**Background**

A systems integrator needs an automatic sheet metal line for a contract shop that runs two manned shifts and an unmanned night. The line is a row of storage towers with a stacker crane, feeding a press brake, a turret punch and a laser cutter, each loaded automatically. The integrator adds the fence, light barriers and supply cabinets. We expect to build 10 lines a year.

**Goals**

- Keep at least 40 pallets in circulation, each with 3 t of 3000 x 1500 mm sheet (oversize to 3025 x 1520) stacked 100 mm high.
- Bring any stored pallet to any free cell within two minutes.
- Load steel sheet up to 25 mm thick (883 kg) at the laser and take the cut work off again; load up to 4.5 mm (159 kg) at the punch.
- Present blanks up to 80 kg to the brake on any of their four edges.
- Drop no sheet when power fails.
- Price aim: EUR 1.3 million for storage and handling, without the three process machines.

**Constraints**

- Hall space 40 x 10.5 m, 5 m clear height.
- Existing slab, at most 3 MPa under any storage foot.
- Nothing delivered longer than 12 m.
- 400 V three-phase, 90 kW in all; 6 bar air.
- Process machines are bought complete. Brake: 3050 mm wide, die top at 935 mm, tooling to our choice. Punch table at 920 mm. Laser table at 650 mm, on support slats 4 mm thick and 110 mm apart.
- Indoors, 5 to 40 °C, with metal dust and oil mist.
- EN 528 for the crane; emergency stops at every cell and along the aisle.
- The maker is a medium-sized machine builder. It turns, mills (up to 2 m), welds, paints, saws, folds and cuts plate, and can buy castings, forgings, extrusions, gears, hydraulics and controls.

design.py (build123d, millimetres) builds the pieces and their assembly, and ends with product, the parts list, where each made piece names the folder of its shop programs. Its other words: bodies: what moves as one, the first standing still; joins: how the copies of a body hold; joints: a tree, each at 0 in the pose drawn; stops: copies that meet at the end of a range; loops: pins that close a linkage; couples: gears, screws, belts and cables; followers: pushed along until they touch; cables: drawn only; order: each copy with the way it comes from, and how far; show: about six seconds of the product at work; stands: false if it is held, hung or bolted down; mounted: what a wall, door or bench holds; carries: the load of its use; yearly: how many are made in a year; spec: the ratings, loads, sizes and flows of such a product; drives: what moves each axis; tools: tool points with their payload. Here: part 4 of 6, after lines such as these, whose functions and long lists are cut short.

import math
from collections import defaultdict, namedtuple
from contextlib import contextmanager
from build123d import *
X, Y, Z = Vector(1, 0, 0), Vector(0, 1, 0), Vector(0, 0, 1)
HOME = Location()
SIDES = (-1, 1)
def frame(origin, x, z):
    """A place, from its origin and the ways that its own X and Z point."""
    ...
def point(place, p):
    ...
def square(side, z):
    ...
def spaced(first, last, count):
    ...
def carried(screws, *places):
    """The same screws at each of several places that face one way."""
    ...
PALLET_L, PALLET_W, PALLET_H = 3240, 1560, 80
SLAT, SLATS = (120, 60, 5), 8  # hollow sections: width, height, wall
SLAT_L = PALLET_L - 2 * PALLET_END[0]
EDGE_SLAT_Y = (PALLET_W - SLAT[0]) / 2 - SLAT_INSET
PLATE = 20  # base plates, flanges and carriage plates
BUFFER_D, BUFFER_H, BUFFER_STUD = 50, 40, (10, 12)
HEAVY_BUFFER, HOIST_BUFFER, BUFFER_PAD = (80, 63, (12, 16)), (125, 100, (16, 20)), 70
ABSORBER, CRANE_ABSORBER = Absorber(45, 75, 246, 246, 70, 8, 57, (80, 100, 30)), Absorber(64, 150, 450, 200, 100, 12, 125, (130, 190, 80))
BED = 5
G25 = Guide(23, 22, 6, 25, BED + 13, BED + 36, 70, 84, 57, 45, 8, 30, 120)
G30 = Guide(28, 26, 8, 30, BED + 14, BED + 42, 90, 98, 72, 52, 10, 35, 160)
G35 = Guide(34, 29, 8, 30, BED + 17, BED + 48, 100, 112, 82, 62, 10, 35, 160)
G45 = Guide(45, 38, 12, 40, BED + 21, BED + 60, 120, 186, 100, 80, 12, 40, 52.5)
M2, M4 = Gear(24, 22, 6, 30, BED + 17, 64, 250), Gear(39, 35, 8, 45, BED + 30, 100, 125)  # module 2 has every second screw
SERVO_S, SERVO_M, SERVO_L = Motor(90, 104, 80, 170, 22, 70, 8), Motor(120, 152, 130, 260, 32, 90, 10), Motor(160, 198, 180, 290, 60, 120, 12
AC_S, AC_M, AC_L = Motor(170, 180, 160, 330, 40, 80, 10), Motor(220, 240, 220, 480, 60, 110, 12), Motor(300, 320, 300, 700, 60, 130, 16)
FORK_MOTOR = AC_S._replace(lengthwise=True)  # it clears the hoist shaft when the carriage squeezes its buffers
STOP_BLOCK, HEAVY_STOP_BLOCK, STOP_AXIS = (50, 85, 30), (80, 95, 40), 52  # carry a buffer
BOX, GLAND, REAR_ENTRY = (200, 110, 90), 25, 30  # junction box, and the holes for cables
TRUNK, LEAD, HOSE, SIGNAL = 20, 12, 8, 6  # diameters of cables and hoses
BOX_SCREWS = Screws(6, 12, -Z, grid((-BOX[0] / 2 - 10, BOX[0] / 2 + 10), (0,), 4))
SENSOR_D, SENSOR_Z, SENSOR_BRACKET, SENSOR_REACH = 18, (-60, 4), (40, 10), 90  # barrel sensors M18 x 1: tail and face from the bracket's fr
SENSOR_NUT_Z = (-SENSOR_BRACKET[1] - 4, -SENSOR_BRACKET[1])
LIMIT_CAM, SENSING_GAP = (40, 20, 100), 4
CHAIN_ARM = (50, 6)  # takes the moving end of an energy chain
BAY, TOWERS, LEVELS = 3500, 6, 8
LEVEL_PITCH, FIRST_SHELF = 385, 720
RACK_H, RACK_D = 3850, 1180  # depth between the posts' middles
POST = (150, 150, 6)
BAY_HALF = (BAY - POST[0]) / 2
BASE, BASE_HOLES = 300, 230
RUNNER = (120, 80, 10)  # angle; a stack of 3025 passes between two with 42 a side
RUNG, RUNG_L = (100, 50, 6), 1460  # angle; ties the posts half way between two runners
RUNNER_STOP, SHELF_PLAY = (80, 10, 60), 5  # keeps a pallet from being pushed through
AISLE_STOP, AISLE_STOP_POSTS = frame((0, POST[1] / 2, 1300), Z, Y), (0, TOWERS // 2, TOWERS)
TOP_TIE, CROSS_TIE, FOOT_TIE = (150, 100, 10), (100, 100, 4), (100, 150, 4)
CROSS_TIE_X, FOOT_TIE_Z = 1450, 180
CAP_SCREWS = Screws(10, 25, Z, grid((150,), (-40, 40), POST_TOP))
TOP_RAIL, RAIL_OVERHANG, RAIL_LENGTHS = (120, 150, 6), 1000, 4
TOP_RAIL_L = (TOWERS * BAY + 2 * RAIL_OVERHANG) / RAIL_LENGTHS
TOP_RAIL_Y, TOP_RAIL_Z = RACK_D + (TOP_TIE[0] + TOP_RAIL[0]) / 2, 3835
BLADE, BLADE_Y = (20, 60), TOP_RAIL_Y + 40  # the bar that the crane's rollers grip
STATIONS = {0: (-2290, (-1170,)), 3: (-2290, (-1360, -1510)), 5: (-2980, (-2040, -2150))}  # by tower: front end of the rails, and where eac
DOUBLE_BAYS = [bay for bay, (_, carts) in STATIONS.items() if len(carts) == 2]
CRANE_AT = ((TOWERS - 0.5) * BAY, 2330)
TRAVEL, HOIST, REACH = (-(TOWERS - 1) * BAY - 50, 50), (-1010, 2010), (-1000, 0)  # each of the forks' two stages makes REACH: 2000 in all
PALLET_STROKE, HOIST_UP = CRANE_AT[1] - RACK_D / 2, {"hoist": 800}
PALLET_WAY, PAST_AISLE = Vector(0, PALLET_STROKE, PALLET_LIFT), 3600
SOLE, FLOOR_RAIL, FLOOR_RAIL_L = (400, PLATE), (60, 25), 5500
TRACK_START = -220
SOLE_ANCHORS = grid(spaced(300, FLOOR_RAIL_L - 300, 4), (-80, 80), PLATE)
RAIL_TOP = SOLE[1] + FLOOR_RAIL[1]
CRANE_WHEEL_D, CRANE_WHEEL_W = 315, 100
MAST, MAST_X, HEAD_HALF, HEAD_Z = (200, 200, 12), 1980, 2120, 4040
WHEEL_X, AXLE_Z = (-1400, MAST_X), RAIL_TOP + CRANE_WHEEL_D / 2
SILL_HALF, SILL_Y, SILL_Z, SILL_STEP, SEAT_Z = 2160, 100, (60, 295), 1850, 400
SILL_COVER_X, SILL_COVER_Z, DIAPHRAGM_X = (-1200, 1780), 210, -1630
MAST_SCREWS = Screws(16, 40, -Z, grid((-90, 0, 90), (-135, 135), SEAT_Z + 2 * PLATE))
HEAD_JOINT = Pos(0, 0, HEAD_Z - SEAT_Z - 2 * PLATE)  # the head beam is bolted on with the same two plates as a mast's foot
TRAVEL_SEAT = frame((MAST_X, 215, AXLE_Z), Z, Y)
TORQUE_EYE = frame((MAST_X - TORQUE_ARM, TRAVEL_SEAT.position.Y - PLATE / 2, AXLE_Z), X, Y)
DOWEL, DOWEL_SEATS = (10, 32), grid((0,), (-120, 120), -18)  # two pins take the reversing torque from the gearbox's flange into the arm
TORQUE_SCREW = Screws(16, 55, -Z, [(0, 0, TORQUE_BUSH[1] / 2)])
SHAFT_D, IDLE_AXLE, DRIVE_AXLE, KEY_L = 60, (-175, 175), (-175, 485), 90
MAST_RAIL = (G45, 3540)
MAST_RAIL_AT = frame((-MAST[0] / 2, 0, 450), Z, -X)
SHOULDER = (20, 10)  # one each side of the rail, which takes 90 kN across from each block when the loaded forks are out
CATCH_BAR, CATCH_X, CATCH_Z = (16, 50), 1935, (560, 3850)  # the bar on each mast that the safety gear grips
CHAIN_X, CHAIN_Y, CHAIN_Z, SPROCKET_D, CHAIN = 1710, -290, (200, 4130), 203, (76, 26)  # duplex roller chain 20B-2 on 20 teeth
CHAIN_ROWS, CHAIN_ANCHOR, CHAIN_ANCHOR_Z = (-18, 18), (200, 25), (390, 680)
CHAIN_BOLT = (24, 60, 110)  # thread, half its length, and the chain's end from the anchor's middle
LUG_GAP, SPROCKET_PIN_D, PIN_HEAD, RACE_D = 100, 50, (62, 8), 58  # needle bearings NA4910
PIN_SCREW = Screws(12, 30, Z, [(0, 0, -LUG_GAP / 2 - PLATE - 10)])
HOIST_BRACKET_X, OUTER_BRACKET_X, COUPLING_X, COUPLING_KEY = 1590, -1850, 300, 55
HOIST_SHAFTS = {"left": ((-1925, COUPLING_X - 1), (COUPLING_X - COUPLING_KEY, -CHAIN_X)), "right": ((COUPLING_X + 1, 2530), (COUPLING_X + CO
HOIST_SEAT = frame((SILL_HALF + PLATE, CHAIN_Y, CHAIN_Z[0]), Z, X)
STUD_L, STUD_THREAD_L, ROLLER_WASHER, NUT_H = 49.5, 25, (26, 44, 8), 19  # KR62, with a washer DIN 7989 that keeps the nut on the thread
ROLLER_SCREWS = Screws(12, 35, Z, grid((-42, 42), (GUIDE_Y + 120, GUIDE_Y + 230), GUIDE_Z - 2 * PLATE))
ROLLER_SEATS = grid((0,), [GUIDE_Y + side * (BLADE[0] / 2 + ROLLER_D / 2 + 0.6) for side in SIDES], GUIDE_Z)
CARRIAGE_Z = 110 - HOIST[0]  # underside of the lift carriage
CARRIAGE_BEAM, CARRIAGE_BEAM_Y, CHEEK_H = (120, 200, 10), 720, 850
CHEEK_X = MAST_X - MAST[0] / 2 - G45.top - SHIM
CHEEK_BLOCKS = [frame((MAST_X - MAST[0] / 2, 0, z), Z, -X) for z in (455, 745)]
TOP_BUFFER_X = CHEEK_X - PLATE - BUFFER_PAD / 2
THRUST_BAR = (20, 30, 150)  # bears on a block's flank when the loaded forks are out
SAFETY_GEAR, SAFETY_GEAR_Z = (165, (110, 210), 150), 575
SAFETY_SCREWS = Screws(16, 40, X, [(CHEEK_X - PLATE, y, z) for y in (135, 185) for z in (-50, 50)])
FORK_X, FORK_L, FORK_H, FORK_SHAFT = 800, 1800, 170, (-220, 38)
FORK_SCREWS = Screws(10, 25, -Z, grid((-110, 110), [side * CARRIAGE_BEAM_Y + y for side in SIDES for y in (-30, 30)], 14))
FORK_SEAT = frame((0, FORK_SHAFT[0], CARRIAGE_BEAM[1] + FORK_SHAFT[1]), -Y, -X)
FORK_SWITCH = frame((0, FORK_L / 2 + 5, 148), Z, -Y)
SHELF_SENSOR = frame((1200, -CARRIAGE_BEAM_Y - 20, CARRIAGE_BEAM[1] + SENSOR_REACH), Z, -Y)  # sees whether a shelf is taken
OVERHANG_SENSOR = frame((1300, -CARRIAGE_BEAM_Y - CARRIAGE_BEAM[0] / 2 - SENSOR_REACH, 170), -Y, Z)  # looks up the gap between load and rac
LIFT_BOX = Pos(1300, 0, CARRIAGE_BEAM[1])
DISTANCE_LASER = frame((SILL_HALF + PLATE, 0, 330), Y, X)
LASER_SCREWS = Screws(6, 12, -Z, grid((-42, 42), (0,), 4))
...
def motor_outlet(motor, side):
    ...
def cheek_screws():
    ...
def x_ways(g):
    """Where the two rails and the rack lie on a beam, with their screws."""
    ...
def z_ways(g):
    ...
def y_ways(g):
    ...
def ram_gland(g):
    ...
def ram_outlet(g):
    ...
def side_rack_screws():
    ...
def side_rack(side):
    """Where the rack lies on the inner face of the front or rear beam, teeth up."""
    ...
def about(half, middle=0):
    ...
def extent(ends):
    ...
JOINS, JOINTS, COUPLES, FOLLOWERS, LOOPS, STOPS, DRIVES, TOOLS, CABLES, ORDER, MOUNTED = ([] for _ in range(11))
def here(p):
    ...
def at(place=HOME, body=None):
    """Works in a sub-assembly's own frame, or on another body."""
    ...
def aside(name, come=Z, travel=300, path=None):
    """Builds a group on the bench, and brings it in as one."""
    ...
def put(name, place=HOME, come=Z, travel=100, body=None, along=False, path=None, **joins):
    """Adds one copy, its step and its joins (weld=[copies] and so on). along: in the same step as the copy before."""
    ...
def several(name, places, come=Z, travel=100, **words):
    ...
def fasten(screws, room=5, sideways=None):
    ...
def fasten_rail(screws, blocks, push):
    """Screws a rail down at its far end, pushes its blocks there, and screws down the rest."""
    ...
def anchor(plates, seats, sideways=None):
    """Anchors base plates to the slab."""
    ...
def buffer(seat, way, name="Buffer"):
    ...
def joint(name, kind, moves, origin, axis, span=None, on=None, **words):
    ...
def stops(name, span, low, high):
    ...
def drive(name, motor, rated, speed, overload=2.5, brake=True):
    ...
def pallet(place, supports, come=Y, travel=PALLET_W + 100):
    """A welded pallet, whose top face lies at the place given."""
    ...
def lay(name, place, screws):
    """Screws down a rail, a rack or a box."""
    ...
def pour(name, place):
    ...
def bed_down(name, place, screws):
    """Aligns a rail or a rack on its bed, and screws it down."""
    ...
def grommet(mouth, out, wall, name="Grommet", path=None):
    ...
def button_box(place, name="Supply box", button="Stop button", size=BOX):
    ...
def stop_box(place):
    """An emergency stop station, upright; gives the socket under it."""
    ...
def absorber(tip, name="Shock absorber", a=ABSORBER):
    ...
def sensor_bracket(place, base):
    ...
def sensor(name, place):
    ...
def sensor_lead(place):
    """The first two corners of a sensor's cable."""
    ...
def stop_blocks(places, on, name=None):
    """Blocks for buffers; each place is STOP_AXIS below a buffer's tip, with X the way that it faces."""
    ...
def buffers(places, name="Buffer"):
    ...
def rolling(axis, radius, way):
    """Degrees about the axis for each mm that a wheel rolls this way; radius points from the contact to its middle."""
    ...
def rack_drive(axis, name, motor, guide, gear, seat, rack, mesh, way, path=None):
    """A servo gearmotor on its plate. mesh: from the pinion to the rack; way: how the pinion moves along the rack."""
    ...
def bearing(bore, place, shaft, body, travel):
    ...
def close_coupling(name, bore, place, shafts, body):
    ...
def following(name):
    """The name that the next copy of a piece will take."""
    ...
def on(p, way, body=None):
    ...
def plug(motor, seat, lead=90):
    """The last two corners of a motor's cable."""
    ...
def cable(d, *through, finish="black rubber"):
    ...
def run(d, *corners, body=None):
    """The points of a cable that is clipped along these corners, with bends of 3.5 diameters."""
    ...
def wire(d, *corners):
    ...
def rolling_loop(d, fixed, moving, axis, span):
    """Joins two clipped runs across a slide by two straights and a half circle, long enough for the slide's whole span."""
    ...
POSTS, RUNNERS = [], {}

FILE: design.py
def erect_rack():
    """Seven welded side frames, anchored, and tied by six bolted top frames."""
    for k in range(TOWERS + 1):
        rows = [Pos(k * BAY, y) for y in (0, RACK_D)]
        with aside(f"side frame {k + 1}"):
            posts = several("Rack post", rows)
            for side, bay in ((-1, k - 1), (1, k)):
                levels = [n for n in range(LEVELS) if 0 <= bay < TOWERS and (n or bay not in DOUBLE_BAYS)]
                places = [frame((k * BAY + side * POST[0] / 2, RACK_D / 2, FIRST_SHELF + n * LEVEL_PITCH - RUNNER[2]), X * side, Z) for n in levels]
                for n, runner in zip(levels, several("Runner", places, X * side, weld=posts)):
                    RUNNERS.setdefault((bay, n), []).append(runner)
                    x, y = k * BAY + side * (POST[0] / 2 + RUNNER[2] + RUNNER_STOP[0] / 2), (RACK_D - PALLET_W - RUNNER_STOP[1]) / 2 - SHELF_PLAY
                    put("Runner stop", Pos(x, y, FIRST_SHELF + n * LEVEL_PITCH), along=n > levels[0], weld=[runner])
                heights = [n + 0.5 for n in levels] or [n / 2 for n in range(2 * LEVELS)]
                middle = (k * BAY + side * POST[0] / 2, RACK_D + (POST[1] - RUNG_L) / 2)
                several("Rung", [frame((*middle, FIRST_SHELF + n * LEVEL_PITCH - RUNNER[2]), X * side, Z) for n in heights], X * side, weld=posts)
            plates = [put("Rack base plate", row, -Z, weld=[post]) for row, post in zip(rows, posts)]
            for row, post in zip(rows, posts):
                put("Post cap" if 0 < k < TOWERS else "End post cap", row * Rot(Z=180 * (k == TOWERS)), weld=[post])
        anchor(plates, [point(row, seat) for row in rows for seat in square(BASE_HOLES, PLATE)])
        POSTS.append(posts)
    rear_ties = []
    for bay in range(TOWERS):
        with at(Pos((bay + 0.5) * BAY, 0)):
            with aside(f"top frame {bay + 1}"):
                front = put("Top tie")
                crosses = several("Cross tie", [Pos(x, 0, RACK_H - CROSS_TIE[1] / 2) for x in (-CROSS_TIE_X, 0, CROSS_TIE_X)], Y, weld=[front])
                rear_ties.append(put("Top tie", Pos(0, RACK_D), Y, weld=crosses))
            fasten(carried(CAP_SCREWS, *[frame((side * BAY / 2, y, 0), X * -side, Z) for side in SIDES for y in (0, RACK_D)]))
            for row, y in enumerate((0, RACK_D)):  # welded on site, once the frames are plumb
                place = Pos(0, y, PLATE + FOOT_TIE[0] / 2) * Rot(X=90) if bay in STATIONS else Pos(0, y, FOOT_TIE_Z)
                put("Foot tie", place, path=(Z * 200, Y * (300 if row else -300)), weld=[POSTS[bay][row], POSTS[bay + 1][row]])
    for k in range(RAIL_LENGTHS):  # aligned to the floor rail, then stitch welded
        start = k * TOP_RAIL_L - RAIL_OVERHANG
        ties = [tie for bay, tie in enumerate(rear_ties) if start < (bay + 1) * BAY and bay * BAY < start + TOP_RAIL_L]
        with aside(f"top rail {k + 1}", Y):
            rail = put("Top rail", Pos(start, TOP_RAIL_Y, TOP_RAIL_Z), weld=ties)
            for side in {0: [-1], RAIL_LENGTHS - 1: [1]}.get(k, []):
                put("Top rail cap", frame((start + TOP_RAIL_L * (side > 0), TOP_RAIL_Y, TOP_RAIL_Z), Y, X * side), X * side, weld=[rail])
            put("Top guide bar", Pos(start, BLADE_Y, TOP_RAIL_Z - (TOP_RAIL[1] + BLADE[1]) / 2), -Z, weld=[rail])


def wire_aisle():
    """Stop buttons at both mouths of the aisle and half way along, in one loop that ends in the last tower's box."""
    sockets = [stop_box(Pos(k * BAY, RACK_D) * AISLE_STOP) for k in AISLE_STOP_POSTS]
    behind = RACK_D + BASE / 2 + 10
    for first, second in zip(sockets, sockets[1:]):
        down, up = ([end, (end.X, end.Y, 150), (end.X, behind, 80), (end.X, behind, SIGNAL / 2)] for end in (first + X * 20, second - X * 20))
        wire(SIGNAL, *down, *reversed(up))
    start, box = sockets[-1] + X * 20, point(Pos(TOWERS * BAY - (POST[0] + TRACK[0]) / 2, 0, DECKS[0]) * TRACK_BOX, (0, 0, BOX[2]))
    wire(SIGNAL, start, (start.X, start.Y, box.Z), (start.X + 65, start.Y, box.Z), (start.X + 65, box.Y, box.Z), box)


def fill_rack():
    """48 pallets, as delivered. The four in the upper carts' openings are taken out before work starts, and so is one for each cart, which leaves shelves free."""
    for bay in range(TOWERS):
        for level in range(LEVELS):
            top = ((bay + 0.5) * BAY, RACK_D / 2, FIRST_SHELF + level * LEVEL_PITCH + PALLET_H)
            if bay in DOUBLE_BAYS and level < 2:
                name = f"buffer pallet {bay + 1}{'ab'[level]}"
                with at(body=name):
                    pallet(Pos(*top), [], travel=PALLET_W + 30)
                joint(name + " out", "slide", name, top, PALLET_WAY.normalized(), (0, PAST_AISLE), loose=True, after=HOIST_UP)
            else:
                pallet(Pos(*top), RUNNERS[bay, level], travel=PALLET_W + 30)


def lay_crane_track():
    """The floor rail with its limit cams, shock absorbers and reflector, and the conductor bar with its collector."""
    home, ends = Pos(*CRANE_AT), []
    tips = {0: frame((TRAVEL[0] + DIAPHRAGM_X, 0, RAIL_TOP), X, Z), RAIL_LENGTHS - 1: frame((TRAVEL[1] + SILL_HALF + PLATE, 0, RAIL_TOP), -X, Z)}
    for k in range(RAIL_LENGTHS):
        start, side = Pos(TRACK_START + k * FLOOR_RAIL_L, CRANE_AT[1]), SIDES[k > 0]
        with aside(f"floor rail {k + 1}"):
            sole = put("Rail sole", start)
            rail = put("Floor rail", start, weld=[sole])
            if k in tips:
                put("Crane buffer block", home * tips[k], weld=[rail])
                put("Limit cam", home * frame((TRAVEL[k > 0] + TRAVEL_SWITCH.position.X - side * 20, (LIMIT_CAM[0] - SOLE[0]) / 2, PLATE), X * side, Z), weld=[sole])
        with at(start):
            anchor([sole], SOLE_ANCHORS)
            bar = put("Conductor bar")
            for seat in CONDUCTORS:
                part_of_unit("Conductor", Pos(0, *seat))
            if k in tips:
                put("Conductor end cap", frame((FLOOR_RAIL_L * (k > 0), sum(BAR_Y) / 2, sum(BAR_Z) / 2), Y, X * side), along=True, press=[bar])
        if k == RAIL_LENGTHS - 1:
            part_of_unit("Current collector", home, "crane")
        fasten(carried(BAR_SCREWS, start))
        if k in tips:
            ends.append(absorber(home * tips[k], "Crane buffer", CRANE_ABSORBER))
    lay("Reflector", home * tips[k] * REFLECTOR, LASER_SCREWS)
    return rail, ends


def build_sill(rail, ends):
    """The bottom carriage with its wheels, the travel drive and the hoist drive."""
    webs = several("Sill web", (HOME, Pos(0, PLATE - 2 * SILL_Y)))
    put("Sill cover", weld=webs)
    diaphragm = put("Sill diaphragm", travel=300, weld=webs)
    end = put("Sill end plate", come=X, weld=webs)
    several("Mast seat", [Pos(side * MAST_X, 0) for side in SIDES], weld=webs)
    several("Hoist bracket", (Pos(HOIST_BRACKET_X, 0), Pos(-HOIST_BRACKET_X - PLATE, 0), Pos(OUTER_BRACKET_X, 0)), -Y, weld=webs[1:])
    put("Torque boss", TORQUE_EYE, Y, weld=webs[:1])
    sensor_bracket(TRAVEL_SWITCH * Pos(0, 0, SENSOR_NUT_Z[0]), webs[1])  # this switch has its lock nut under the bracket
    for x, name, body in zip(WHEEL_X, ("Crane idle axle", "Crane drive axle"), ("crane idle wheel", "crane drive wheel")):
        centre = frame((x, 0, AXLE_Z), -X, Y)
        wheel = put("Crane wheel", centre, -Z, 400, body=body, clamp=[following(name)])
        with at(body=body), aside(body + " axle", Y, 350):
            axle = put(name, centre)
            put("Key", centre, press=[axle])
        for side in SIDES:
            bearing(SHAFT_D, frame((x, side * SILL_Y, AXLE_Z), X, Y * side), axle, body, 400)
        joint(body, "hinge", body, centre.position, Y)
    COUPLES.append({"follows": body, "drive": "crane travel", "ratio": rolling(Y, Z * (CRANE_WHEEL_D / 2), X), "between": [wheel, rail], "friction": True})  # the idle wheel rolls too
    with aside("torque arm", Y):
        arm = put("Travel motor plate")
        put("Torque bush", TORQUE_EYE, Y, 40, press=[arm])
        for pin, seat in zip(("Dowel pin", "Diamond pin"), DOWEL_SEATS):
            put(pin, TRAVEL_SEAT * Pos(*seat), Y, 40, press=[arm])
    fasten(carried(TORQUE_SCREW, TORQUE_EYE))
    motor = put("Travel gearmotor", TRAVEL_SEAT, Y, 300), put("Travel hollow shaft", TRAVEL_SEAT, body=body, along=True, clamp=[axle])
    fasten(carried(motor_screws(AC_M), TRAVEL_SEAT))
    stops("crane travel", TRAVEL, (diaphragm, ends[0]), (end, ends[1]))
    drive("crane travel", motor, 540_000 / (CRANE_WHEEL_D / 2), 1000, 2)

    line, body = frame((0, CHAIN_Y, CHAIN_Z[0]), Y, X), "hoist shaft"
    shafts = [f"Hoist shaft {hand}-1" for hand in HOIST_SHAFTS]
    put("Hoist coupling", line * Pos(0, 0, COUPLING_X), body=body, clamp=shafts)
    for side, shaft, (_, (inner, *outer)) in zip(SIDES, shafts, HOIST_SHAFTS.values()):
        bearing(SHAFT_D, frame((side * HOIST_BRACKET_X, CHAIN_Y, CHAIN_Z[0]), Y, X * -side), shaft, body, 50)
        put("Drive sprocket", line * Pos(0, 0, side * CHAIN_X), travel=250, body=body, clamp=[shaft])
        with at(body=body), aside(shaft[:-2].lower(), X * side, 2300):
            put(shaft[:-2], line)
            several("Key", [line * Pos(0, 0, x) for x in outer], press=[shaft])
        put("Key", line * Pos(0, 0, inner), travel=30, body=body, press=[shaft])
    close_coupling("Hoist", SHAFT_D, line * Pos(0, 0, COUPLING_X), shafts, body)
    bearing(SHAFT_D, frame((OUTER_BRACKET_X, CHAIN_Y, CHAIN_Z[0]), Y, -X), shafts[0], body, 100)
    motor = put("Hoist gearmotor", HOIST_SEAT, X, 370), put("Hoist hollow shaft", frame(HOIST_SEAT.position, Y, X), body=body, along=True, clamp=[shaft])
    fasten(carried(motor_screws(AC_L), HOIST_SEAT))
    joint(body, "hinge", body, line.position, X)
    drive("hoist", motor, 6_700_000 / (SPROCKET_D / 2), 200, 2)
    lay("Distance laser", DISTANCE_LASER, LASER_SCREWS)
    put("Proximity switch", TRAVEL_SWITCH, -Z, 60)
    return [buffer((side * FORK_X, 0, SILL_COVER_Z), Z, "Hoist buffer") for side in SIDES]


def build_portal():
    """Both masts and the head beam, with guide rails, guide arms and head sprockets."""
    feet = [frame((side * MAST_X, 0, 0), X * side, Z) for side in SIDES]
    head = put("Head beam")
    for side, foot in zip(SIDES, feet):
        put("Mast foot", foot * HEAD_JOINT, -Z, weld=[head])
        put("Tube cap 200", frame((side * HEAD_HALF, 0, HEAD_Z + MAST[1] / 2), Y, X * side), X * side, weld=[head])
        several("Sprocket lug", [Pos(side * CHAIN_X + k * (LUG_GAP + PLATE) / 2, 0) for k in SIDES], -Y, weld=[head])
    for side, foot, hand in zip(SIDES, feet, HOIST_SHAFTS):
        with aside(hand + " mast", -Z):
            mast = put("Mast", foot)
            put("Mast foot", foot, -Z, weld=[mast])
            put("Mast seat", foot * HEAD_JOINT, weld=[mast])
            arm = put("Guide arm", Pos(side * MAST_X, 0), -Y, weld=[mast])
            put("Guide arm flange", Pos(side * MAST_X, 0), weld=[arm])
            several("Rail shoulder", [foot * MAST_RAIL_AT * Pos(0, y) for y in about((G45.width + SHOULDER[0]) / 2 + BED)], X * -side, weld=[mast])
            put("Catch bar", Pos(side * CATCH_X, (MAST[1] + CATCH_BAR[1]) / 2), Y, weld=[mast])
            if side > 0:
                x, _, z = HOIST_SWITCH.position
                several("Limit cam", [frame((x + 10, -MAST[1] / 2, CARRIAGE_Z + z + end), Z * way, -Y) for way, end in zip(SIDES, HOIST)], -Y, weld=[mast])
    fasten(carried(MAST_SCREWS, *[foot * HEAD_JOINT for foot in feet]))
    ends = []
    for side, foot, hand in zip(SIDES, feet, HOIST_SHAFTS):
        pour("Mast rail", foot * MAST_RAIL_AT)
        with aside(hand + " mast rail", X * -side, 80):
            put("Mast rail", foot * MAST_RAIL_AT)
            blocks = several("Guide block 45", [frame((0, 0, CARRIAGE_Z), X * side, Z) * block for block in CHEEK_BLOCKS], -Z, 1600, body="lift carriage")
        fasten_rail(carried(rail_screws(*MAST_RAIL), foot * MAST_RAIL_AT), blocks, Z * 1500)
        axis, body = frame((side * CHAIN_X, CHAIN_Y, CHAIN_Z[1]), Y, X * side), hand + " head sprocket"
        put("Head sprocket", axis, -Y, 200, body=body)
        put("Sprocket inner ring", axis, along=True, press=[following("Sprocket pin")])
        put("Sprocket pin", axis, X * side, 160)
        put("Pin end plate", axis, X * -side, 20)
        fasten(carried(PIN_SCREW, axis))
        joint(body, "hinge", body, axis.position, X)  # it turns with its chain
        ends.append(buffer((side * TOP_BUFFER_X, 0, HEAD_Z), -Z, "Heavy buffer"))
    return ends


def build_lift_carriage():
    """The frame that hangs on the chains, with two telescopic forks on one cross shaft."""
    beams = several("Carriage beam", [Pos(0, side * CARRIAGE_BEAM_Y) for side in SIDES])
    cheeks = [put("Carriage cheek", frame((0, 0, 0), X * side, Z), X * side, weld=beams) for side in SIDES]
    for side, cheek in zip(SIDES, cheeks):
        several("Chain anchor", [frame((0, 0, z), X * side, Z * side) for z in CHAIN_ANCHOR_Z], X * -side, weld=[cheek])
        seat_pad = put("Buffer pad", Pos(side * TOP_BUFFER_X, 0, HEAD_Z - HEAVY_BUFFER[1] - CARRIAGE_Z - HOIST[1]), X * -side, weld=[cheek])
    put("Extractor motor plate", come=Y, weld=beams[:1])
    for place in (SHELF_SENSOR, OVERHANG_SENSOR):
        sensor_bracket(place, beams[0])
    for side in SIDES:
        place = frame((0, 0, SAFETY_GEAR_Z), X * side, Z * side)
        put("Safety gear", place, X * side)
        fasten(carried(SAFETY_SCREWS, place))
    for way, z, name in zip(SIDES, CHAIN_ANCHOR_Z, ("Chain bolt", "Load cell bolt")):  # the nuts level the carriage and tension the chains
        places = [frame((x, CHAIN_Y + SPROCKET_D / 2, z), X, Z * way) for x in about(CHAIN_X)]
        for k, place in enumerate(places):
            with aside(f"{name.lower()} {k + 1}", Z * way):
                put(name, place)
                put("Chain nut", place * Pos(0, 0, CHAIN_ANCHOR[1] / 2 + NUT_H), Z * -way)
        several("Chain nut", [place * Pos(0, 0, -CHAIN_ANCHOR[1] / 2) for place in places], Z * -way, CHAIN_BOLT[1])
    body, shaft = "extractor shaft", following("Extractor shaft")
    motor = put("Extractor gearmotor", FORK_SEAT, -X), put("Extractor hollow shaft", FORK_SEAT, body=body, along=True, clamp=[shaft])
    fasten(carried(motor_screws(FORK_MOTOR), FORK_SEAT), 200)
    put("Extractor shaft", FORK_SEAT, X, FORK_X + 100, body=body)
    for side, name in zip(SIDES, ("left fork", "extractor")):
        seat = Pos(side * FORK_X, 0, CARRIAGE_BEAM[1])
        base = put("Fork base", seat, X * side, 200)
        pinion = put("Fork pinion", seat * frame((0, *FORK_SHAFT), Y, X * -side), body=body, along=True, clamp=[shaft])
        middle = put("Fork middle section", seat, body=name + " middle", along=True)
        top = put("Fork top section", seat, body=name + " top", along=True)
        fasten(carried(FORK_SCREWS, seat))
        joint(name, "slide", name + " middle", point(seat, (0, 0, 100)), Y, REACH)
        joint(name + " second stage", "slide", name + " top", point(seat, (0, 0, 130)), Y, REACH, on=name + " middle")
        COUPLES.append({"follows": name + " second stage", "drive": name, "ratio": 1, "between": [top, middle], "unit": True})
        if side < 0:
            COUPLES.append({"follows": name, "drive": body, "ratio": round(1 / rolling(X, Z * 30, Y), 6), "between": [middle, pinion], "unit": True})
    joint(body, "hinge", body, FORK_SEAT.position, X)
    COUPLES.append({"follows": body, "drive": "extractor", "ratio": rolling(X, Z * 30, Y), "between": [pinion, middle], "unit": True})
    stops("extractor", REACH, (top, middle), (middle, base))
    drive("extractor", motor, 150_000 / 30, 100, 2)
    TOOLS.append({"on": top, "at": here((FORK_X, 0, CARRIAGE_BEAM[1] + FORK_H)), "payload_kg": 3360})  # 3 t and its pallet; both forks share it
    sensor("Proximity switch", seat * FORK_SWITCH)
    for place in (SHELF_SENSOR, OVERHANG_SENSOR):
        sensor("Light sensor", place)
    lay("Junction box", Pos(0, CARRIAGE_BEAM_Y) * LIFT_BOX, BOX_SCREWS)
    return base, seat_pad, cheeks


def hang_chains():
    """Two duplex roller chains 20B-2, row by row: from the carriage over the head sprocket, round the drive sprocket and back to the carriage."""
    r, (low, high) = SPROCKET_D / 2, (CARRIAGE_Z + z + way * CHAIN_BOLT[2] for way, z in zip(SIDES, CHAIN_ANCHOR_Z))
    for x in [side * CHAIN_X + row for side in SIDES for row in CHAIN_ROWS]:
        wrap = lambda z, a, body=None: on((x, CHAIN_Y + r * math.cos(a), z + r * math.sin(a)), (0, -math.sin(a), math.cos(a)), body)
        over = [wrap(CHAIN_Z[1], a) for a in spaced(0, math.pi, 5)]
        under = [wrap(CHAIN_Z[0], a) for a in spaced(math.pi, 2 * math.pi, 5)]
        tooth = wrap(CHAIN_Z[0], 1.5 * math.pi, "hoist shaft")
        cable(CHAIN[1], on((x, CHAIN_Y + r, high), Z, "lift carriage"), *over, *under[:2], tooth, finish="blackened steel")
        cable(CHAIN[1], tooth, *under[3:], on((x, CHAIN_Y + r, low), Z, "lift carriage"), finish="blackened steel")


def wire_crane():
    """The cabinet on the right mast, fed by the collector, with a lead to each motor."""
    place = Pos(MAST_X, 0) * CABINET_AT
    put("Crane cabinet", place, X)
    for x in INVERTERS:
        put("Inverter", place * Pos(x, -100), along=True)
    put("Safety controller", place * Pos(0, 300), along=True)
    several("Seal washer", [place * Pos(*seat) for seat in CABINET_SCREWS.seats], X, CABINET[2] + 20)
    fasten(carried(CABINET_SCREWS, place), CABINET[2])
    put("Cabinet door", place, X)
    part_of_unit("Cabinet stop button", place * Pos(0, -350, CABINET[2] + 3))
    hoist, supply, travel = ([point(place, (x, y, 110)) for y in (-290, -580)] for x in INVERTERS)
    wire(TRUNK, (0, 140, 95), (0, 140, 255), (1785, 140, 255), (1890, 140, 345), (2135, 140, 345), (2135, 140, 900), *reversed(supply))
    wire(TRUNK, *travel, *plug(AC_M, TRAVEL_SEAT))
    wire(TRUNK, *hoist, *plug(AC_L, HOIST_SEAT))
    laser, limit = ([point(place, (x, y, 110)) for y in (-800, 240)] for x in SENSOR_GLANDS)
    socket, (x, y, _) = point(DISTANCE_LASER, (0, 30, 45)), TRAVEL_SWITCH.position
    wire(SIGNAL, socket, socket + Z * 100, *laser)
    wire(SIGNAL, sensor_lead(TRAVEL_SWITCH)[0], (x, y, 300), (x, 118, 300), (1700, 118, 260), (1830, 118, 260), (1890, 118, 345), (2135, 118, 345), (2135, 118, 800), *limit)
    fixed = run(LEAD, *[point(place, (x, y, 150)) for x, y in ((0, 90), (0, 450), (520, 450), (520, 350))])
    with at(Pos(0, 0, CARRIAGE_Z), "lift carriage"):
        wire_lift_carriage(fixed)


def wire_lift_carriage(fixed):
    """A hanging loop feeds the box on the rear beam; the leads from it follow the beams and the cheeks."""
    box, lane, inside, strand = LIFT_BOX.position + (0, CARRIAGE_BEAM_Y, BOX[2] / 2), 635, CHEEK_X - 2 * PLATE, CHAIN_Y + SPROCKET_D / 2
    over_cheek = [(1880, 520, 650), (1880, 520, 740), (1740, 520, 740), (1740, 660, 470), (1740, 660, box.Z)]
    rolling_loop(LEAD, fixed, run(LEAD, *over_cheek, box + X * 260, box + X * (BOX[0] / 2)), Z, HOIST)
    outlet, *sockets = (box + (x, -BOX[1] / 2, 0) for x in spaced(-80, 80, 8))
    wire(LEAD, outlet, (outlet.X, 610, box.Z), (outlet.X, 610, 150), (200, 610, 150), (200, 610, 280), (200, -750, 280), *plug(FORK_MOTOR, FORK_SEAT))
    home = sensor_lead(Pos(FORK_X, 0, CARRIAGE_BEAM[1]) * FORK_SWITCH)
    wire(SIGNAL, *home, (FORK_X + 200, home[1].Y, box.Z), (FORK_X + 200, box.Y, box.Z), box - X * (BOX[0] / 2))
    along_cheek, cell = [(inside, -560, 250), (inside, lane, 250)], CHAIN_ANCHOR_Z[1] + 85
    limit, shelf, overhang = (sensor_lead(place) for place in (HOIST_SWITCH, SHELF_SENSOR, OVERHANG_SENSOR))
    leads = [[limit[0], (limit[0].X, -560, limit[0].Z), (inside, -560, limit[0].Z), *along_cheek], [*shelf, (inside, shelf[1].Y, 210), *along_cheek],
             [*overhang, (1380, -786, overhang[1].Z), (1380, -786, 215), (1380, -700, 215), (inside, -700, 206), *along_cheek]]
    for side in SIDES:
        leads.append([(side * x, y, SAFETY_GEAR_Z) for x, y in ((CHEEK_X + 20, SAFETY_GEAR[1][1]), (CHEEK_X + 20, lane), (inside, lane))])
        leads.append([(side * (CHAIN_X + CHAIN[0] / 2), strand, cell), *[(side * inside, y, z) for y, z in ((strand, cell), (300, cell), (lane, 400))]])
    for k, (lead, socket) in enumerate(zip(leads, sockets)):
        z = 70 + 10 * k
        wire(SIGNAL, *lead, (lead[-1][0], lane, z), (socket.X, lane, z), (socket.X, lane, box.Z), socket)


def build_crane():
    rail, ends = lay_crane_track()
    joint("crane travel", "slide", "crane", (*CRANE_AT, AXLE_Z), X, TRAVEL, lifts_off=True)
    with at(Pos(*CRANE_AT), "crane"):
        with aside("bottom carriage"):
            low = build_sill(rail, ends)
        with aside("portal", path=(Z * 5, X * -500, Y * 1500)):
            high = build_portal()
        fasten(carried(MAST_SCREWS, *[Pos(side * MAST_X, 0) for side in SIDES]))
        for side, hand in zip(SIDES, HOIST_SHAFTS):
            with at(Pos(side * MAST_X, 0)):
                with aside(hand + " top rollers", path=(X * (side * 300), Z * -60, Y * 500)):
                    put("Roller plate")
                    several("Top guide roller", [Pos(*seat) for seat in ROLLER_SEATS])
                    several("Roller washer", [Pos(*seat) * Pos(0, 0, -PLATE) for seat in ROLLER_SEATS], -Z)
                    several("Roller nut", [Pos(*seat) * Pos(0, 0, -PLATE - ROLLER_WASHER[2]) for seat in ROLLER_SEATS], -Z)
                fasten(ROLLER_SCREWS)
        fasten(COLLECTOR_SCREWS)
        joint("hoist", "slide", "lift carriage", (0, 0, CARRIAGE_Z), Z, HOIST)
        with at(Pos(0, 0, CARRIAGE_Z), "lift carriage"), aside("lift carriage", Y, FORK_L):
            base, seat_pad, cheeks = build_lift_carriage()
        for side in SIDES:
            with at(frame((0, 0, CARRIAGE_Z), X * side, Z), "lift carriage"):
                for flank, block in zip(SIDES, CHEEK_BLOCKS):
                    put("Block shim", block, Y * (flank * side), 700)
                fasten(cheek_screws())
            for flank, block in zip(SIDES, CHEEK_BLOCKS):
                x, y = side * (CHEEK_X + THRUST_BAR[0] / 2), flank * (G45.block_w + THRUST_BAR[1]) / 2
                put("Thrust bar", Pos(x, y, CARRIAGE_Z + block.position.Z), Y * flank, 500, "lift carriage", weld=[cheeks[side > 0]])
        with at(Pos(0, 0, CARRIAGE_Z), "lift carriage"):
            sensor_bracket(HOIST_SWITCH, cheeks[1])
            sensor("Proximity switch", HOIST_SWITCH)
        stops("hoist", HOIST, (base, low[1]), (seat_pad, high[1]))
        COUPLES.append({"follows": "hoist shaft", "drive": "hoist", "ratio": rolling(X, Y * (SPROCKET_D / 2), Z), "cable": True})
        hang_chains()
        wire_crane()


def weld_cart():
    """Two sides with saddles for the pallet, two ties, and the plates for the inner bearings and the motor."""
    ties, saddles = several("Cart tie", [Pos(0, side * CART_TIE_Y) for side in SIDES]), []
    between_slats = 4 * EDGE_SLAT_Y / (SLATS - 1)
    wedges = [frame((CART_SIDE_X + 15, end * (PALLET_W / 2 + PALLET_PLAY), CART_H), Y * end, Z) for end in SIDES]
    wedges += [frame((SLAT_L / 2 - PALLET_PLAY, end * between_slats, CART_H), -X, Z) for end in SIDES]
    for side in SIDES:
        turn = frame((0, 0, 0), X * side, Z)
        put("Cart bearing plate", turn * Pos(-BEARING_SPAN, 0), travel=160, weld=ties)
        plate = put("Cart side", turn, X * side, weld=ties)
        saddles.append(put("Cart saddle", turn, weld=[plate]))
        fenders = several("Cart fender", [turn * Pos(0, y) for y in (-CART_HALF - FENDER_T, CART_HALF)], -Z, 120, weld=[plate])
        several("Pallet stop", [turn * wedge for wedge in wedges], weld=saddles[-1:])
    y, z = CART_CHAIN_END
    put("Cart chain arm", frame((CART_SIDE_X + (SADDLE[0] - PLATE) / 2, y - CHAIN_ARM[0] / 2, z - 10), Y, X), X, weld=saddles[1:])
    put("Cart motor plate", come=-Y, weld=ties[1:])
    grommet((CART_SIDE_X, *CART_GLAND), X, plate)
    return saddles, fenders


def build_cart(name, rail):
    """A welded frame on four short axles; a shaft with two couplings drives the rear pair."""
    saddles, fenders = weld_cart()
    driven, shaft, line = name + " drive axle", following("Cart drive shaft"), frame(CART_SEAT.position, Y, X)
    motor = put("Cart gearmotor", CART_SEAT, X), put("Cart hollow shaft", CART_SEAT, body=driven, along=True, clamp=[shaft])
    fasten(carried(motor_screws(AC_S), CART_SEAT))
    put("Cart drive shaft", line, X, sum(CART_AXLE_X), driven)
    for side, hand in zip(SIDES, ("left", "right")):
        for end, body in zip(SIDES, (f"{name} {hand} idle axle", driven)):
            axle, hub = following("Cart axle"), frame((side * WHEEL_FACE_X, end * CART_AXLE_Y, CART_WHEEL_D / 2), Y * side, X * side)
            for inward in (BEARING_SPAN, 0):
                bearing(AXLE_D, frame((-side * inward, 0, 0), X * side, Z) * CART_BEARINGS[side == end], axle, body, 50)
            with at(body=body):
                put("Cart axle", hub, X * side, extent(CART_AXLE_X))
                wheel = put("Cart wheel" if side > 0 else "Plain cart wheel", hub, X * side, 120)
                put("Cross pin", hub * Pos(0, 0, PIN_AT), -Z, press=[wheel, axle])
            if body == driven:
                split = line * Pos(0, 0, side * CART_AXLE_X[0])
                put("Shaft coupling", split, -Z, body=body, clamp=[shaft, axle])
                close_coupling("Shaft", AXLE_D, split, [shaft, axle], body)
            else:
                joint(body, "hinge", body, hub.position, X)  # it rolls with the others
    joint(driven, "hinge", driven, line.position, X)
    COUPLES.append({"follows": driven, "drive": name, "ratio": rolling(X, Z * (CART_WHEEL_D / 2), Y), "between": [wheel, rail], "friction": True})
    drive(name, motor, 160_000 / (CART_WHEEL_D / 2), 333, 2)
    return saddles, fenders


def wire_cart(name, y, span, eye):
    """From a box between the tower's posts round to the trough, and in a rolling loop to the cart's motor. A sensor measures the way to the rear fender."""
    place, (end, high), (gland_y, gland_z) = Pos(BAY_HALF - TRACK[0] / 2, -y) * TRACK_BOX, CART_CHAIN_END, CART_GLAND
    lay("Junction box", place, BOX_SCREWS)
    outlet, socket = (point(place, (u, BOX[1] / 2, BOX[2] / 2)) for u in (0, 60))
    outside, front, lying = BAY_HALF + POST[0] + LEAD, CART_TROUGH_Y[0] - 70 - y, CART_TROUGH_Z + CART_TROUGH[2] + LEAD / 2 + 1
    round_post = [(outlet.X, outlet.Y), (outlet.X, outlet.Y - 190), (outside, outlet.Y - 390), (outside, front), (CART_LANE, front), (CART_LANE, sum(span) / 2 + end)]
    rear, inside = plug(AC_S, CART_SEAT), CART_SIDE_X - 180
    across = [(TREAD_X + 10, gland_y + 90), (TREAD_X + 10, gland_y), (inside, gland_y), (inside, CART_TIE_Y), (250, CART_TIE_Y), (250, rear[0].Y)]
    in_trough = run(LEAD, outlet, *[(u, v, lying) for u, v in round_post])
    rolling_loop(LEAD, in_trough, run(LEAD, (CART_LANE, end, high), (CART_LANE, end - 120, high), *[(u, v, gland_z) for u, v in across], *rear, body=name), Y, span)
    sensor("Cart distance sensor", eye)
    lead = sensor_lead(eye)
    past_post = [(BAY_HALF - 4, lead[1].Y), (BAY_HALF - 4, socket.Y + 420), (socket.X, socket.Y + 300), (socket.X, socket.Y)]
    wire(SIGNAL, *lead, *[(u, v, lying + 30) for u, v in past_post], socket)

def build_station(bay, cell):
    """Rails that run from inside a tower to a cell's pick point, with a cart and its pallet on each deck."""
    front, carts = STATIONS[bay]
    long, double = "Long " * (front < STATIONS[0][0]), bay in DOUBLE_BAYS
    rows = (front + STATION_LEG[1] / 2 if double else SPREADER_Y - 60, REAR_LEG_Y)
    rails, bars, front_legs = [], [], []
    for side, posts in zip(SIDES, POSTS[bay:bay + 2]):
        places = [Pos(side * LEG_X, y) for y in rows]
        with aside(f"{cell} station side {len(rails) + 1}", X * -side):
            feet = several("Station foot", places)
            legs = [put("Station leg" if double else "Short station leg", place, weld=[foot]) for place, foot in zip(places, feet)]
            tracks = [Pos(side * (BAY_HALF - TRACK[0] / 2), 0, z) for z in DECKS[:len(carts)]]
            rails.append(several((long + "cart rail").capitalize(), tracks, X * -side, weld=legs + posts))
            bars.append([put((long + "running bar").capitalize(), Pos(side * TREAD_X, 0, z), weld=[rail]) for z, rail in zip(DECKS, rails[-1])])  # stitch welded to a taut line
            for track, rail in zip(tracks, rails[-1]):
                for end, y in zip(SIDES, (front, TRACK_REAR)):
                    put("Cart rail cap", track * frame((0, y, TRACK_Z), X, Y * end), Y * end, weld=[rail])
            if double:
                guard = put((long + "station guard").capitalize(), Pos(side * LEG_X, 0), weld=legs + posts[:1])
                put("Tube cap 100", frame((side * LEG_X, front, GUARD_Z + STATION_LEG[1] / 2), X, -Y), -Y, weld=[guard])
            else:
                for place, leg in zip(places, legs):
                    put("Tube cap 100", place * Pos(0, 0, DECKS[0]), weld=[leg])
        anchor(feet, [point(place, seat) for place in places for seat in LEG_ANCHORS])
        front_legs.append(legs[0])
    if double:
        put("Station front bar", Pos(0, rows[0] - FRONT_BAR_OUT, FRONT_BAR_Z), -Y, 150, weld=front_legs)
    else:
        put("Rail spreader", Pos(0, SPREADER_Y, DECKS[0] + TRACK_Z), weld=[rails[0][0], rails[1][0]])
    for deck, y in enumerate(carts):
        name = f"{cell} {('lower ', 'upper ')[deck] * double}cart"
        span = (-20 if double else -250, RACK_D / 2 - y)
        put("Cart trough", frame((BAY_HALF, 0, DECKS[deck] + CART_TROUGH_Z), Y, Z), -X, weld=posts)
        with at(Pos(0, y, DECKS[deck])):
            tips = [frame((side * CART_BUFFER_X, reach + end * (CART_HALF + FENDER_T), -TRACK_BAR[1]), Y * -end, Z) for side in SIDES for end, reach in zip(SIDES, span)]
            eye = tips[-1] * frame((-BUFFER_H - STOP_BLOCK[2], 0, SENSOR_REACH + 20), Z, X)
            sensor_bracket(eye, stop_blocks(tips, [rails[0][deck]] * 2 + [rails[1][deck]] * 2)[-1])
            ends = buffers(tips, "Cart buffer")
            joint(name, "slide", name, (0, 0, CART_WHEEL_D / 2), Y, span, lifts_off=True)
            with at(body=name):
                with aside(name, Z, 100):
                    saddles, fenders = build_cart(name, bars[1][deck])
                pallet(Pos(0, 0, CART_H + PALLET_H), saddles, Z, 50)
            stops(name, span, (fenders[0], ends[2]), (fenders[1], ends[3]))
            wire_cart(name, y, span, eye)


def build_stations():
    for bay, cell in zip(STATIONS, ("bend", "punch", "laser")):
        with at(Pos((bay + 0.5) * BAY, 0)):
            build_station(bay, cell)


def fit_peel_cup(name, cup, place):
    pair = put("Peel cylinder", place, -Z, 30), put(cup, place, body=name, along=True)
    joint(name, "slide", name, point(place, (0, 0, PEEL_FLOOR)), Z, (0, PEEL_STROKE), holds_by="load")
    stops(name, (0, PEEL_STROKE), pair, pair)


def fit_cups(name, bars, cups, peel=None):
    """One hose passes all holders; the tee at each is left out"""
    places = [bar * Pos(x, 0, -CUP_BAR[1]) for bar in bars for x in cups]
    if peel:
        fit_peel_cup(*peel, places.pop())
    return several(name, places, -Z, 30)


def build_leg(name):
    """A tube on a base plate, with a boxed splay to the front and to the rear."""
    plate = put("Leg base plate")
    leg = put(name, weld=[plate])
    for side in SIDES:
        with at(frame((0, side * LEG[1] / 2, PLATE), X * side, Z)):
            gussets = several("Foot gusset", [Pos(k * (LEG[0] / 2 - LEG[2] - GUSSET_T / 2), 0) for k in SIDES], weld=[plate, leg])
            put("Foot cover", frame((0, SPLAY / 2, KNEE / 2), X, (0, KNEE, SPLAY)), weld=gussets)
    return plate, leg


def erect_gantry(g):
    """Legs and beam, with rails, rack and buffers."""
    cell, height = g.name.lower(), g.at[2]
    ends = [frame((g.beam[side + 1] + side * LEG[0] / 2, 0, 0), X * side, Z) for side in g.legs]
    for k, end in enumerate(ends):
        with at(Pos(end.position.X, 0, -height)):
            with aside(f"{cell} leg {k + 1}"):
                plate, leg = build_leg(g.name + " gantry leg")
                put("Leg flange", Pos(0, 0, height), weld=[leg])
            anchor([plate], FOOT_ANCHORS)
            if k == 0:
                grommet(LEG_BOX.position, -X, leg, "Trunk bush")
                button_box(LEG_BOX)
    if g is PUNCH:
        with at(Pos(*REAR_POST_AT, -height)):
            with aside("punch gantry post"):
                plate, post = build_leg("Punch gantry post")
                put("Post lid", Pos(0, 0, height), weld=[post])
                put("Post bracket", Pos(0, 0, height), Y, weld=[post, following("Punch beam second half")])
            anchor([plate], FOOT_ANCHORS)
    tips = [frame((reach + side * SADDLE_HALF, TOP_RAIL_AT, 0), X * -side, Z) for side, reach in zip(SIDES, g.travel)]
    with aside(cell + " beam"):
        halves = [put(g.name + " beam first half")]
        halves.append(put(g.name + " beam second half", come=X, weld=halves))
        first_head = following("Beam head")
        for side, end, half in zip(SIDES, ends, halves):
            head = put("Beam head", end, X * side, weld=[half])
            put("Head flange", end, -Z, weld=[head])
            put("Head cover", end * frame((0, 0, -HEAD_DROP / 2), (LEG[0], 0, -HEAD_DROP), (HEAD_DROP, 0, LEG[0])), weld=[head])
        if g is PUNCH:
            put("Beam end cap", Pos(g.beam[2], 0), X, weld=halves[1:])
        stop_blocks(tips, halves, "Absorber block")
        grommet((g.beam[0] - LEG[2], 0, TRUNK_Z), -X, first_head, "Trunk bush", (X * (LEG[2] - LEG[0] / 2), Z * -200))
        grommet((TRUNK_EXIT, TRUNK_Y, 0), Z, halves[0], "Beam bush")
    fasten(carried(LEG_SCREWS, *ends))
    rack = [bed_down(f"{g.name} X {kind}", *way) for kind, way in zip(("rail", "rail", "rack"), x_ways(g))][-1]
    for x, pair in zip(X_BLOCKS[::-1], zip(TOP_BLOCKS[::-1], SIDE_BLOCKS[::-1])):
        several("Guide block 30", pair, -X, x - g.rail[0] + 55, body=cell + " carriage")
    return rack, [absorber(tip) for tip in tips]


def build_gripper():
    """The bend robot's wrist: two bars of twelve cups, which turn about Z."""
    motor = put("Wrist servo"), put("Wrist flange", body="gripper", along=True)
    fasten(motor_screws(TURN_UNIT))
    bars = [Pos(0, side * GRIPPER_Y, TURN_FLANGE_Z - PLATE) for side in SIDES]
    joint("gripper turn", "hinge", "gripper", (0, 0, 0), Z, (-180, 180), after=DRAWN_BACK)
    with at(body="gripper"):
        with aside("gripper", -Z, 60):
            hub = put("Gripper hub")
            several("Gripper bar", bars, -Z, weld=[hub])
            fit_cups("Suction cup 60", bars, GRIPPER_CUPS)
        fasten(HUB_SCREWS)
    x, y, z = GRIPPER_L / 2, GRIPPER_Y - (HOLDER + HOSE) / 2, TURN_FLANGE_Z - PLATE - CUP_BAR[1] - 20
    pump = Pos(0, -BEND.tool, ARM[1] - ARM_TOP) * BEND_PUMP
    port, over = point(pump, (-60, 0, BOX[2])), TURN_UNIT.height + 45
    ring = [(u, v, z) for u, v in ((0, 0), (0, y), (x, y), (x, -y), (-x, -y), (-x, y), (GRIPPER_CUPS[5], y))]
    cable(HOSE, *run(HOSE, port, port + X * 35, (port.X + 35, -70, port.Z), (port.X + 35, -70, over), (0, 0, over), (0, 0, TURN_UNIT.height)), *run(HOSE, (0, 0, TURN_FLANGE_Z), *ring, body="gripper"))
    outlet = Vector(motor_outlet(TURN_UNIT, -1))
    wire(LEAD, outlet, (outlet.X, pump.position.Y + BOX[0] / 2, outlet.Z))
    drive("gripper turn", motor, 150, 60)
    TOOLS.append({"on": hub, "at": here((0, 0, TURN_FLANGE_Z - PLATE)), "payload_kg": 80})


def build_cup_frame():
    """The punch robot's frame of 24 cups, which reaches out toward the punch."""
    ribs = [frame((x, 0, -PLATE - GRID_SPAR[1]), Y, Z) for x in GRID_RIBS]
    with aside("cup frame", -Z, 200):
        plate = put("Cup frame plate")
        spars = several("Cup frame spar", (HOME, Pos(0, -2 * GRID_SPAR_Y)), -Z, weld=[plate])
        put("Pump pad", PUNCH_PUMP, weld=spars[:1])
        several("Cup frame rib", ribs, -Z, weld=spars)
        fit_cups("Suction cup 100", ribs, GRID_CUPS, peel=("punch peel cup", "Peel cup 100"))  # 400 N each; those of the end ribs bear 130
        fit_cups("Sheet probe", ribs[2:3], [GRID_PROBE])
        lay("Vacuum pump", PUNCH_PUMP, BOX_SCREWS)
    fasten(GRID_SCREWS)
    top, edge, port = -PLATE - GRID_SPAR[1], GRID_W / 2 + 30, point(PUNCH_PUMP, (BOX[0] / 2, 0, BOX[2] / 2))
    rows = [(x + (HOLDER + HOSE) / 2, y * (-1) ** k, top - CUP_BAR[1] - 20) for k, x in enumerate(reversed(GRID_RIBS)) for y in (edge, -edge)]
    along_spar = [(x, y, HOSE - PLATE) for x, y in ((port.X + 160, port.Y), (rows[0][0], port.Y), rows[0][:2])]
    wire(HOSE, port, port + X * 60, *along_spar, *rows[:-1], (rows[-1][0], GRID_CUPS[-1], rows[-1][2]))
    probe, socket = Vector(GRID_RIBS[2] - HOLDER / 2, GRID_PROBE, top - 70), point(PUNCH_PUMP, (-80, 50, BOX[2] / 2))
    wire(SIGNAL, probe, (socket.X, probe.Y, probe.Z), (socket.X, probe.Y, socket.Z), socket)
    TOOLS.append({"on": spars[0], "at": here((sum(GRID_X) / 2, GRID_SPAR_Y, -PLATE - GRID_SPAR[1])), "payload_kg": 159})


def wire_gantry(g, carriage, ram, arm):
    """A trunk inside leg and beam, then one rolling loop across each slide."""
    high = LEG_BOX.position.Z - g.at[2]
    riser = [(g.beam[0] - LEG[0] / 2 + x, 0, z) for x, z in ((LEG_BOX.position.X - REAR_ENTRY, high), (0, high), (0, TRUNK_Z))]
    inside = [(0, 0, TRUNK_Z), *[(TRUNK_EXIT + x, TRUNK_Y, z) for x, z in ((120, TRUNK_Z), (120, -120), (-12, 12), (-130, 12))]]  # it turns back, and comes out near mid-travel
    socket = lambda x, y, z: point(CARRIAGE_BOX, (x * BOX[0] / 2, y, z))
    inlet, top = socket(0, 0, BOX[2]), COVER_Z + COVER_T + TRUNK / 2 + 1
    over_cover = [(-SADDLE_HALF - 80, TRUNK_Y, top), (80 - SADDLE_HALF, TRUNK_Y, top), (inlet.X, inlet.Y, top), inlet]
    rolling_loop(TRUNK, run(TRUNK, *riser, *inside), run(TRUNK, *over_cover, body=carriage), X, g.travel)
    with at(body=carriage):
        x, y, lead = SADDLE_HALF + 25, APRON_Y + LEAD / 2, plug(SERVO_M, Z_SEAT)
        wire(LEAD, socket(1, 35, 70), socket(3, 35, 70), *plug(SERVO_M, X_SEAT))
        wire(LEAD, socket(1, 5, 33), (x, TOP_RAIL_AT + 5, 100), (x, y, 100), (x, y, -430), (lead[0].X, y, -430), *lead)
        air, port = socket(0.8, 0, BOX[2]), Vector(CYLINDER_X, RAM_Y - CYLINDER_D / 2 - 4, g.bracket + 40)
        wire(HOSE, air, (air.X, air.Y, top + 35), (port.X, air.Y, top + 35), (port.X, port.Y - 45, top + 35), port - Y * 45, port)
        start, x = socket(-1, 0, 50), -SADDLE_HALF - 50
        drop = run(LEAD, start, (x, start.Y, start.Z), (x, RAM_Y, start.Z), (x, RAM_Y, 30))
    (x, up), gland, lead = RAM_LANE, ram_gland(g), plug(SERVO_S, Pos(0, 0, g.ram[0]) * Y_SEAT)
    down = [gland + (-50, 0, -80), gland - X * 50, (x, RAM_Y, gland.Z), (x, RAM_Y, g.ram[0] + up), (x, lead[0].Y, g.ram[0] + up)]
    rolling_loop(LEAD, drop, run(LEAD, *down, *lead, body=ram), Z, g.lift)
    with at(Pos(0, 0, g.ram[0]), ram):
        start, x, z = point(Y_SEAT, motor_outlet(SERVO_S, 1)), -ARM[0] / 2 - 15, ARM_TOP - ARM[1] / 2
        if g is BEND:
            wrist = plug(TURN_UNIT, Pos(0, g.tool, ARM_TOP - ARM[1]))
            last = [(x, g.tool + 110, z), (wrist[0].X, g.tool + 110, z), *wrist]
        else:
            pump = point(Pos(0, g.tool, ARM_TOP - ARM[1]) * PUNCH_PUMP, (-45, 50, 60))
            last = [(x, pump.Y + 90, z), (x, pump.Y + 90, z - 100), (pump.X, pump.Y + 90, z - 100), pump + Y * 90, pump]
        beside = run(LEAD, start, (x, start.Y, start.Z), (x, start.Y - 100, start.Z))
        rolling_loop(LEAD, beside, run(LEAD, (x, start.Y - 100 - sum(g.reach) / 2, z), *last, body=arm), Y, g.reach)


def build_gantry_robot(g):
    """Carriage, ram and cross arm, each on profile rails with a rack drive."""
    cell, origin = g.name.lower(), (0, RAM_Y, 0)
    carriage, ram, arm = (f"{cell} {link}" for link in ("carriage", "ram", "arm"))
    traverse, lift, reach = (f"{cell} {axis}" for axis in ("traverse", "lift", "reach"))
    low, cylinder = Pos(0, 0, g.ram[0]), Pos(CYLINDER_X, RAM_Y, g.bracket)
    x_rack, x_ends = erect_gantry(g)
    carts_in = {"punch upper cart": 2090, "punch lower cart": 1940}
    first = {"bend reach": {"after": AT_BEND_CART}, "punch traverse": {"after": PAST_HOOD}, "punch lift": {"after": {**carts_in, **AT_PUNCH_CART}}}
    joint(traverse, "slide", carriage, origin, X, g.travel, **first.get(traverse, {}))
    joint(lift, "slide", ram, origin, Z, g.lift, on=carriage, **first.get(lift, {}))
    joint(reach, "slide", arm, (0, RAM_Y, g.ram[0] + ARM_TOP), Y, g.reach, on=ram, **first.get(reach, {}))
    with at(body=carriage):
        with aside(cell + " lift unit", path=(Z * 3, Y * 400)):
            with at(body=ram):
                tube = put(g.name + " ram")
                foot = put("Ram foot", low, -Z, weld=[tube])
                striker = put("Striker", low * Pos(*STRIKER_AT, -PLATE), -Z, weld=[foot])
                tips = [frame((0, RAM_FACE, edge - stroke), Z * side, -Y) for side, edge, stroke in zip(SIDES, reversed(APRON_Z), g.lift)]
                stop_blocks(tips, [tube] * 2)
                z_rack = [bed_down(f"{g.name} Z {kind}", *way) for kind, way in zip(("rail", "rail", "rack"), z_ways(g))][-1]
                z_ends = buffers(tips)
                grommet(ram_gland(g), -X, tube)
                grommet(ram_outlet(g), Y, tube)
            several("Guide block 25", RAM_BLOCKS, Z, g.ram[1] + 500)
            with aside(carriage, -Y, 100):
                apron = put("Carriage apron")
                top = put("Carriage top plate", come=-Y, weld=[apron])
                put("Cylinder bracket", cylinder, Y, weld=[apron])
                several("Cover post", [Pos(x, y) for x, y, _ in COVER_SCREWS.seats], weld=[top])
            fasten(carried(block_screws(G25), *RAM_BLOCKS), 350)
            drive(lift, rack_drive(lift, "Lift", SERVO_M, G25, M2, Z_SEAT, z_rack, X, -Z), 150_000 / (M2.pinion / 2), 500)
        fasten(carried(block_screws(G30), *TOP_BLOCKS))
        fasten(carried(block_screws(G30), *SIDE_BLOCKS))
        drive(traverse, rack_drive(traverse, "Traverse", SERVO_M, G30, M2, X_SEAT, x_rack, Y, X), 40_000 / (M2.pinion / 2), 1667, 3)
        lay("Junction box", CARRIAGE_BOX, BOX_SCREWS)
        lay("Carriage cover", HOME, COVER_SCREWS)
        put("Balance cylinder", cylinder, travel=g.bracket - g.ram[0] + 40)
        put("Balance piston rod", low * Pos(CYLINDER_X, RAM_Y), body=ram, along=True)
        fasten(carried(CYLINDER_SCREWS, cylinder))
    with at(low, arm):
        with aside(arm, -Z, 130):
            tube = put(g.name + " arm")
            tips = [frame((ARM[0] / 2, STRIKER_AT[1] - side * PLATE / 2 - stroke, ARM_TOP - ARM[1] / 2), Y * side, X) for side, stroke in zip(SIDES, g.reach)]
            stop_blocks(tips, [tube] * 2)
            tool = Pos(0, g.tool, ARM_TOP - ARM[1])
            if g is BEND:
                put("Wrist plate", tool, -Z, weld=[tube])
                lay("Vacuum pump", BEND_PUMP, BOX_SCREWS)
            y_rack = [bed_down(f"{g.name} arm {kind}", *way) for kind, way in zip(("rail", "rail", "rack"), y_ways(g))][-1]
            y_ends = buffers(tips)
            several("Guide block 25", ARM_BLOCKS, -Y, 600 - g.arm_rail[0], body=ram)
            with at(tool):
                build_gripper() if g is BEND else build_cup_frame()
        with at(body=ram):
            for side, blocks in zip(SIDES, (ARM_BLOCKS[:2], ARM_BLOCKS[2:])):
                fasten(carried(block_screws(G25), *blocks), sideways=(side * 600, 0, 0))
            drive(reach, rack_drive(reach, "Arm", SERVO_S, G25, M2, Y_SEAT, y_rack, X, -Y), 40_000 / (M2.pinion / 2), 500)
    stops(traverse, g.travel, *[(top, end) for end in x_ends])
    stops(lift, g.lift, *[(end, apron) for end in z_ends])
    stops(reach, g.reach, *[(end, striker) for end in y_ends])
    wire_gantry(g, carriage, ram, arm)


def build_gantry_robots():
    for g in (BEND, PUNCH):
        with at(Pos(*g.at) * Rot(Z=g.turn)):
            build_gantry_robot(g)


def erect_handler_frame():
    """Two welded side frames with rails and racks, tied across on site."""
    rows = []
    for side, name in zip(SIDES, ("front", "rear")):
        with at(Pos(0, side * HANDLER_Y)):
            places = [frame((x, 0, 0), X * side, Z) for x in HANDLER_POSTS]
            tips = [frame((x, 0, HANDLER_H), X * -k, Z) for k, x in zip(SIDES, TRUCK_ENDS)]
            with aside(f"handler {name} frame", Z, 100):
                feet = several("Handler foot", places)
                posts = [put("Handler post", place * Rot(Z=90 * (side < 0)), weld=[foot]) for place, foot in zip(places, feet)]
                beams = [put("Handler long beam", weld=posts[:2])]
                beams.append(put("Handler short beam", weld=posts[1:] + beams))
                for k, x, beam in zip(SIDES, HANDLER_POSTS[::2], beams):
                    put("Tube cap 200", frame((x + k * HANDLER_TUBE[0] / 2, 0, HANDLER_H - HANDLER_TUBE[1] / 2), Y, X * k), X * k, weld=[beam])
                stop_blocks(tips, beams, "Absorber block")
            anchor(feet, [point(place, seat) for place in places for seat in POST_ANCHORS])
            put("Long floor tie", come=-Y, travel=250, weld=posts[:2])
            put("Short floor tie", come=Y * side, travel=250, weld=posts[1:])
            start = Pos(HANDLER_RAIL[0], 0, HANDLER_H)
            pour("Handler rail", start)
            with aside(f"handler {name} rail", Z, 100):
                put("Handler rail", start)
                blocks = several("Guide block 35", [Pos(x, 0, HANDLER_H) for x in TRUCK_BLOCKS], X, HANDLER_RAIL[1] - TRUCK_X[0], body="bridge")
            fasten_rail(carried(rail_screws(G35, extent(HANDLER_RAIL)), start), blocks, X * -2500)
            ends = [absorber(tip) for tip in tips]
        rows.append((posts, beams))
    for k in (0, 1):
        put("Cross floor tie", frame((HANDLER_POSTS[k], 0, 0), Y, Z), travel=HANDLER_H, weld=[posts[k] for posts, _ in rows])
    rack = [bed_down("Handler rack", side_rack(side), side_rack_screws()) for side in SIDES][-1]
    for k in (0, 2):
        put("Handler end tie", Pos(HANDLER_POSTS[k], 0), X * (k - 1), 200, weld=[posts[k] for posts, _ in rows])
    put("Cable trough", Pos(0, HANDLER_Y + HANDLER_TUBE[0] / 2, TROUGH_Z), Y, 50, weld=beams)
    button_box(Pos(HANDLER_POSTS[1], HANDLER_Y) * HANDLER_BOX)
    return rack, ends


def build_bridge(rack):
    """A welded box on two trucks. It hides both drives and the cross shaft."""
    bottom = put("Bridge bottom")
    sides = [put("Bridge side", Pos(-BRIDGE_HALF, 0), -X, weld=[bottom]), put("Bridge ram side", Pos(BRIDGE_IN, 0), X, weld=[bottom])]
    several("Bearing bulkhead", [Pos(0, y) for y in BULKHEADS], travel=350, weld=sides)
    put("Motor bulkhead", Pos(0, MOTOR_BULKHEAD), travel=350, weld=sides)
    trucks = several("Bridge truck", [Pos(0, side * HANDLER_Y) for side in SIDES], -Z, weld=sides)
    end_plates = several("Bridge end plate", (HOME, Rot(Z=180)), travel=150, weld=sides)
    plate = put("Lift plate", come=X, weld=sides[1:])
    several("Cylinder bracket", LIFT_CYLINDERS, X, weld=[plate])
    seat_pad = put("Buffer pad", LIFT_PAD, weld=[plate])
    motor = rack_drive("laser lift", "Laser lift", SERVO_L, G35, M4, LIFT_SEAT, "Laser Z rack-1", -Y, -Z, (X * -80, Z * 400))
    drive("laser lift", motor, 800_000 / (M4.pinion / 2), 200, 2)
    body, shafts, seat = "bridge cross shaft", ("Bridge pinion shaft-1", "Bridge pinion shaft-2"), Pos(0, MOTOR_BULKHEAD) * BULKHEAD_FACE
    motor = put("Bridge servo", seat, path=(Y * -10, Z * 400)), put("Bridge hollow shaft", seat, body=body, along=True, clamp=shafts[:1])
    fasten(carried(motor_screws(BRIDGE_SERVO), seat), 400)
    line = lambda y, side: frame((CROSS_SHAFT[0], side * y, CROSS_SHAFT[1]), X, Y * -side)
    bearing(AXLE_D, line(BULKHEADS[1] - PLATE / 2, 1), shafts[1], body, 50)
    for side, shaft in zip(SIDES, shafts):
        bearing(AXLE_D, line(BULKHEADS[2] - PLATE / 2, side), shaft, body, 50)
        put("Bridge pinion shaft", line(PINION_Y, side), Y * side, PINION_Y - SHAFT_SPLIT, body)
        pinion = put("Bridge pinion", line(PINION_Y, side), Y * side, 300, body=body)
        put("Cross pin", line(PINION_Y - PINION_PIN, side), body=body, press=[pinion, shaft])
        put("Shaft coupling", line(side * SHAFT_SPLIT, 1), Y * -side, 60, body, clamp=[shaft, following("Bridge cross shaft")])
    middle = put("Bridge cross shaft", line(0, 1), travel=300, body=body)
    for side, shaft in zip(SIDES, shafts):
        close_coupling("Shaft", AXLE_D, line(side * SHAFT_SPLIT, 1), [shaft, middle], body)
    joint(body, "hinge", body, line(0, 1).position, Y)
    COUPLES.append({"follows": body, "drive": "laser traverse", "ratio": rolling(Y, Z * (M4.pinion / 2), X), "between": [pinion, rack], "unit": True})
    drive("laser traverse", motor, 120_000 / (M4.pinion / 2), 1000)
    grommet((CABLE_WAY[0], BRIDGE_L, CABLE_WAY[1]), Y, end_plates[0], "Trunk bush")
    lay("Junction box", BRIDGE_BOX, BOX_SCREWS)
    put("Bridge lid", travel=160)
    fasten(carried(LID_SCREWS, *[Pos(0, y) for y in (*BULKHEADS, MOTOR_BULKHEAD)]))
    return trucks[1], (seat_pad, plate)
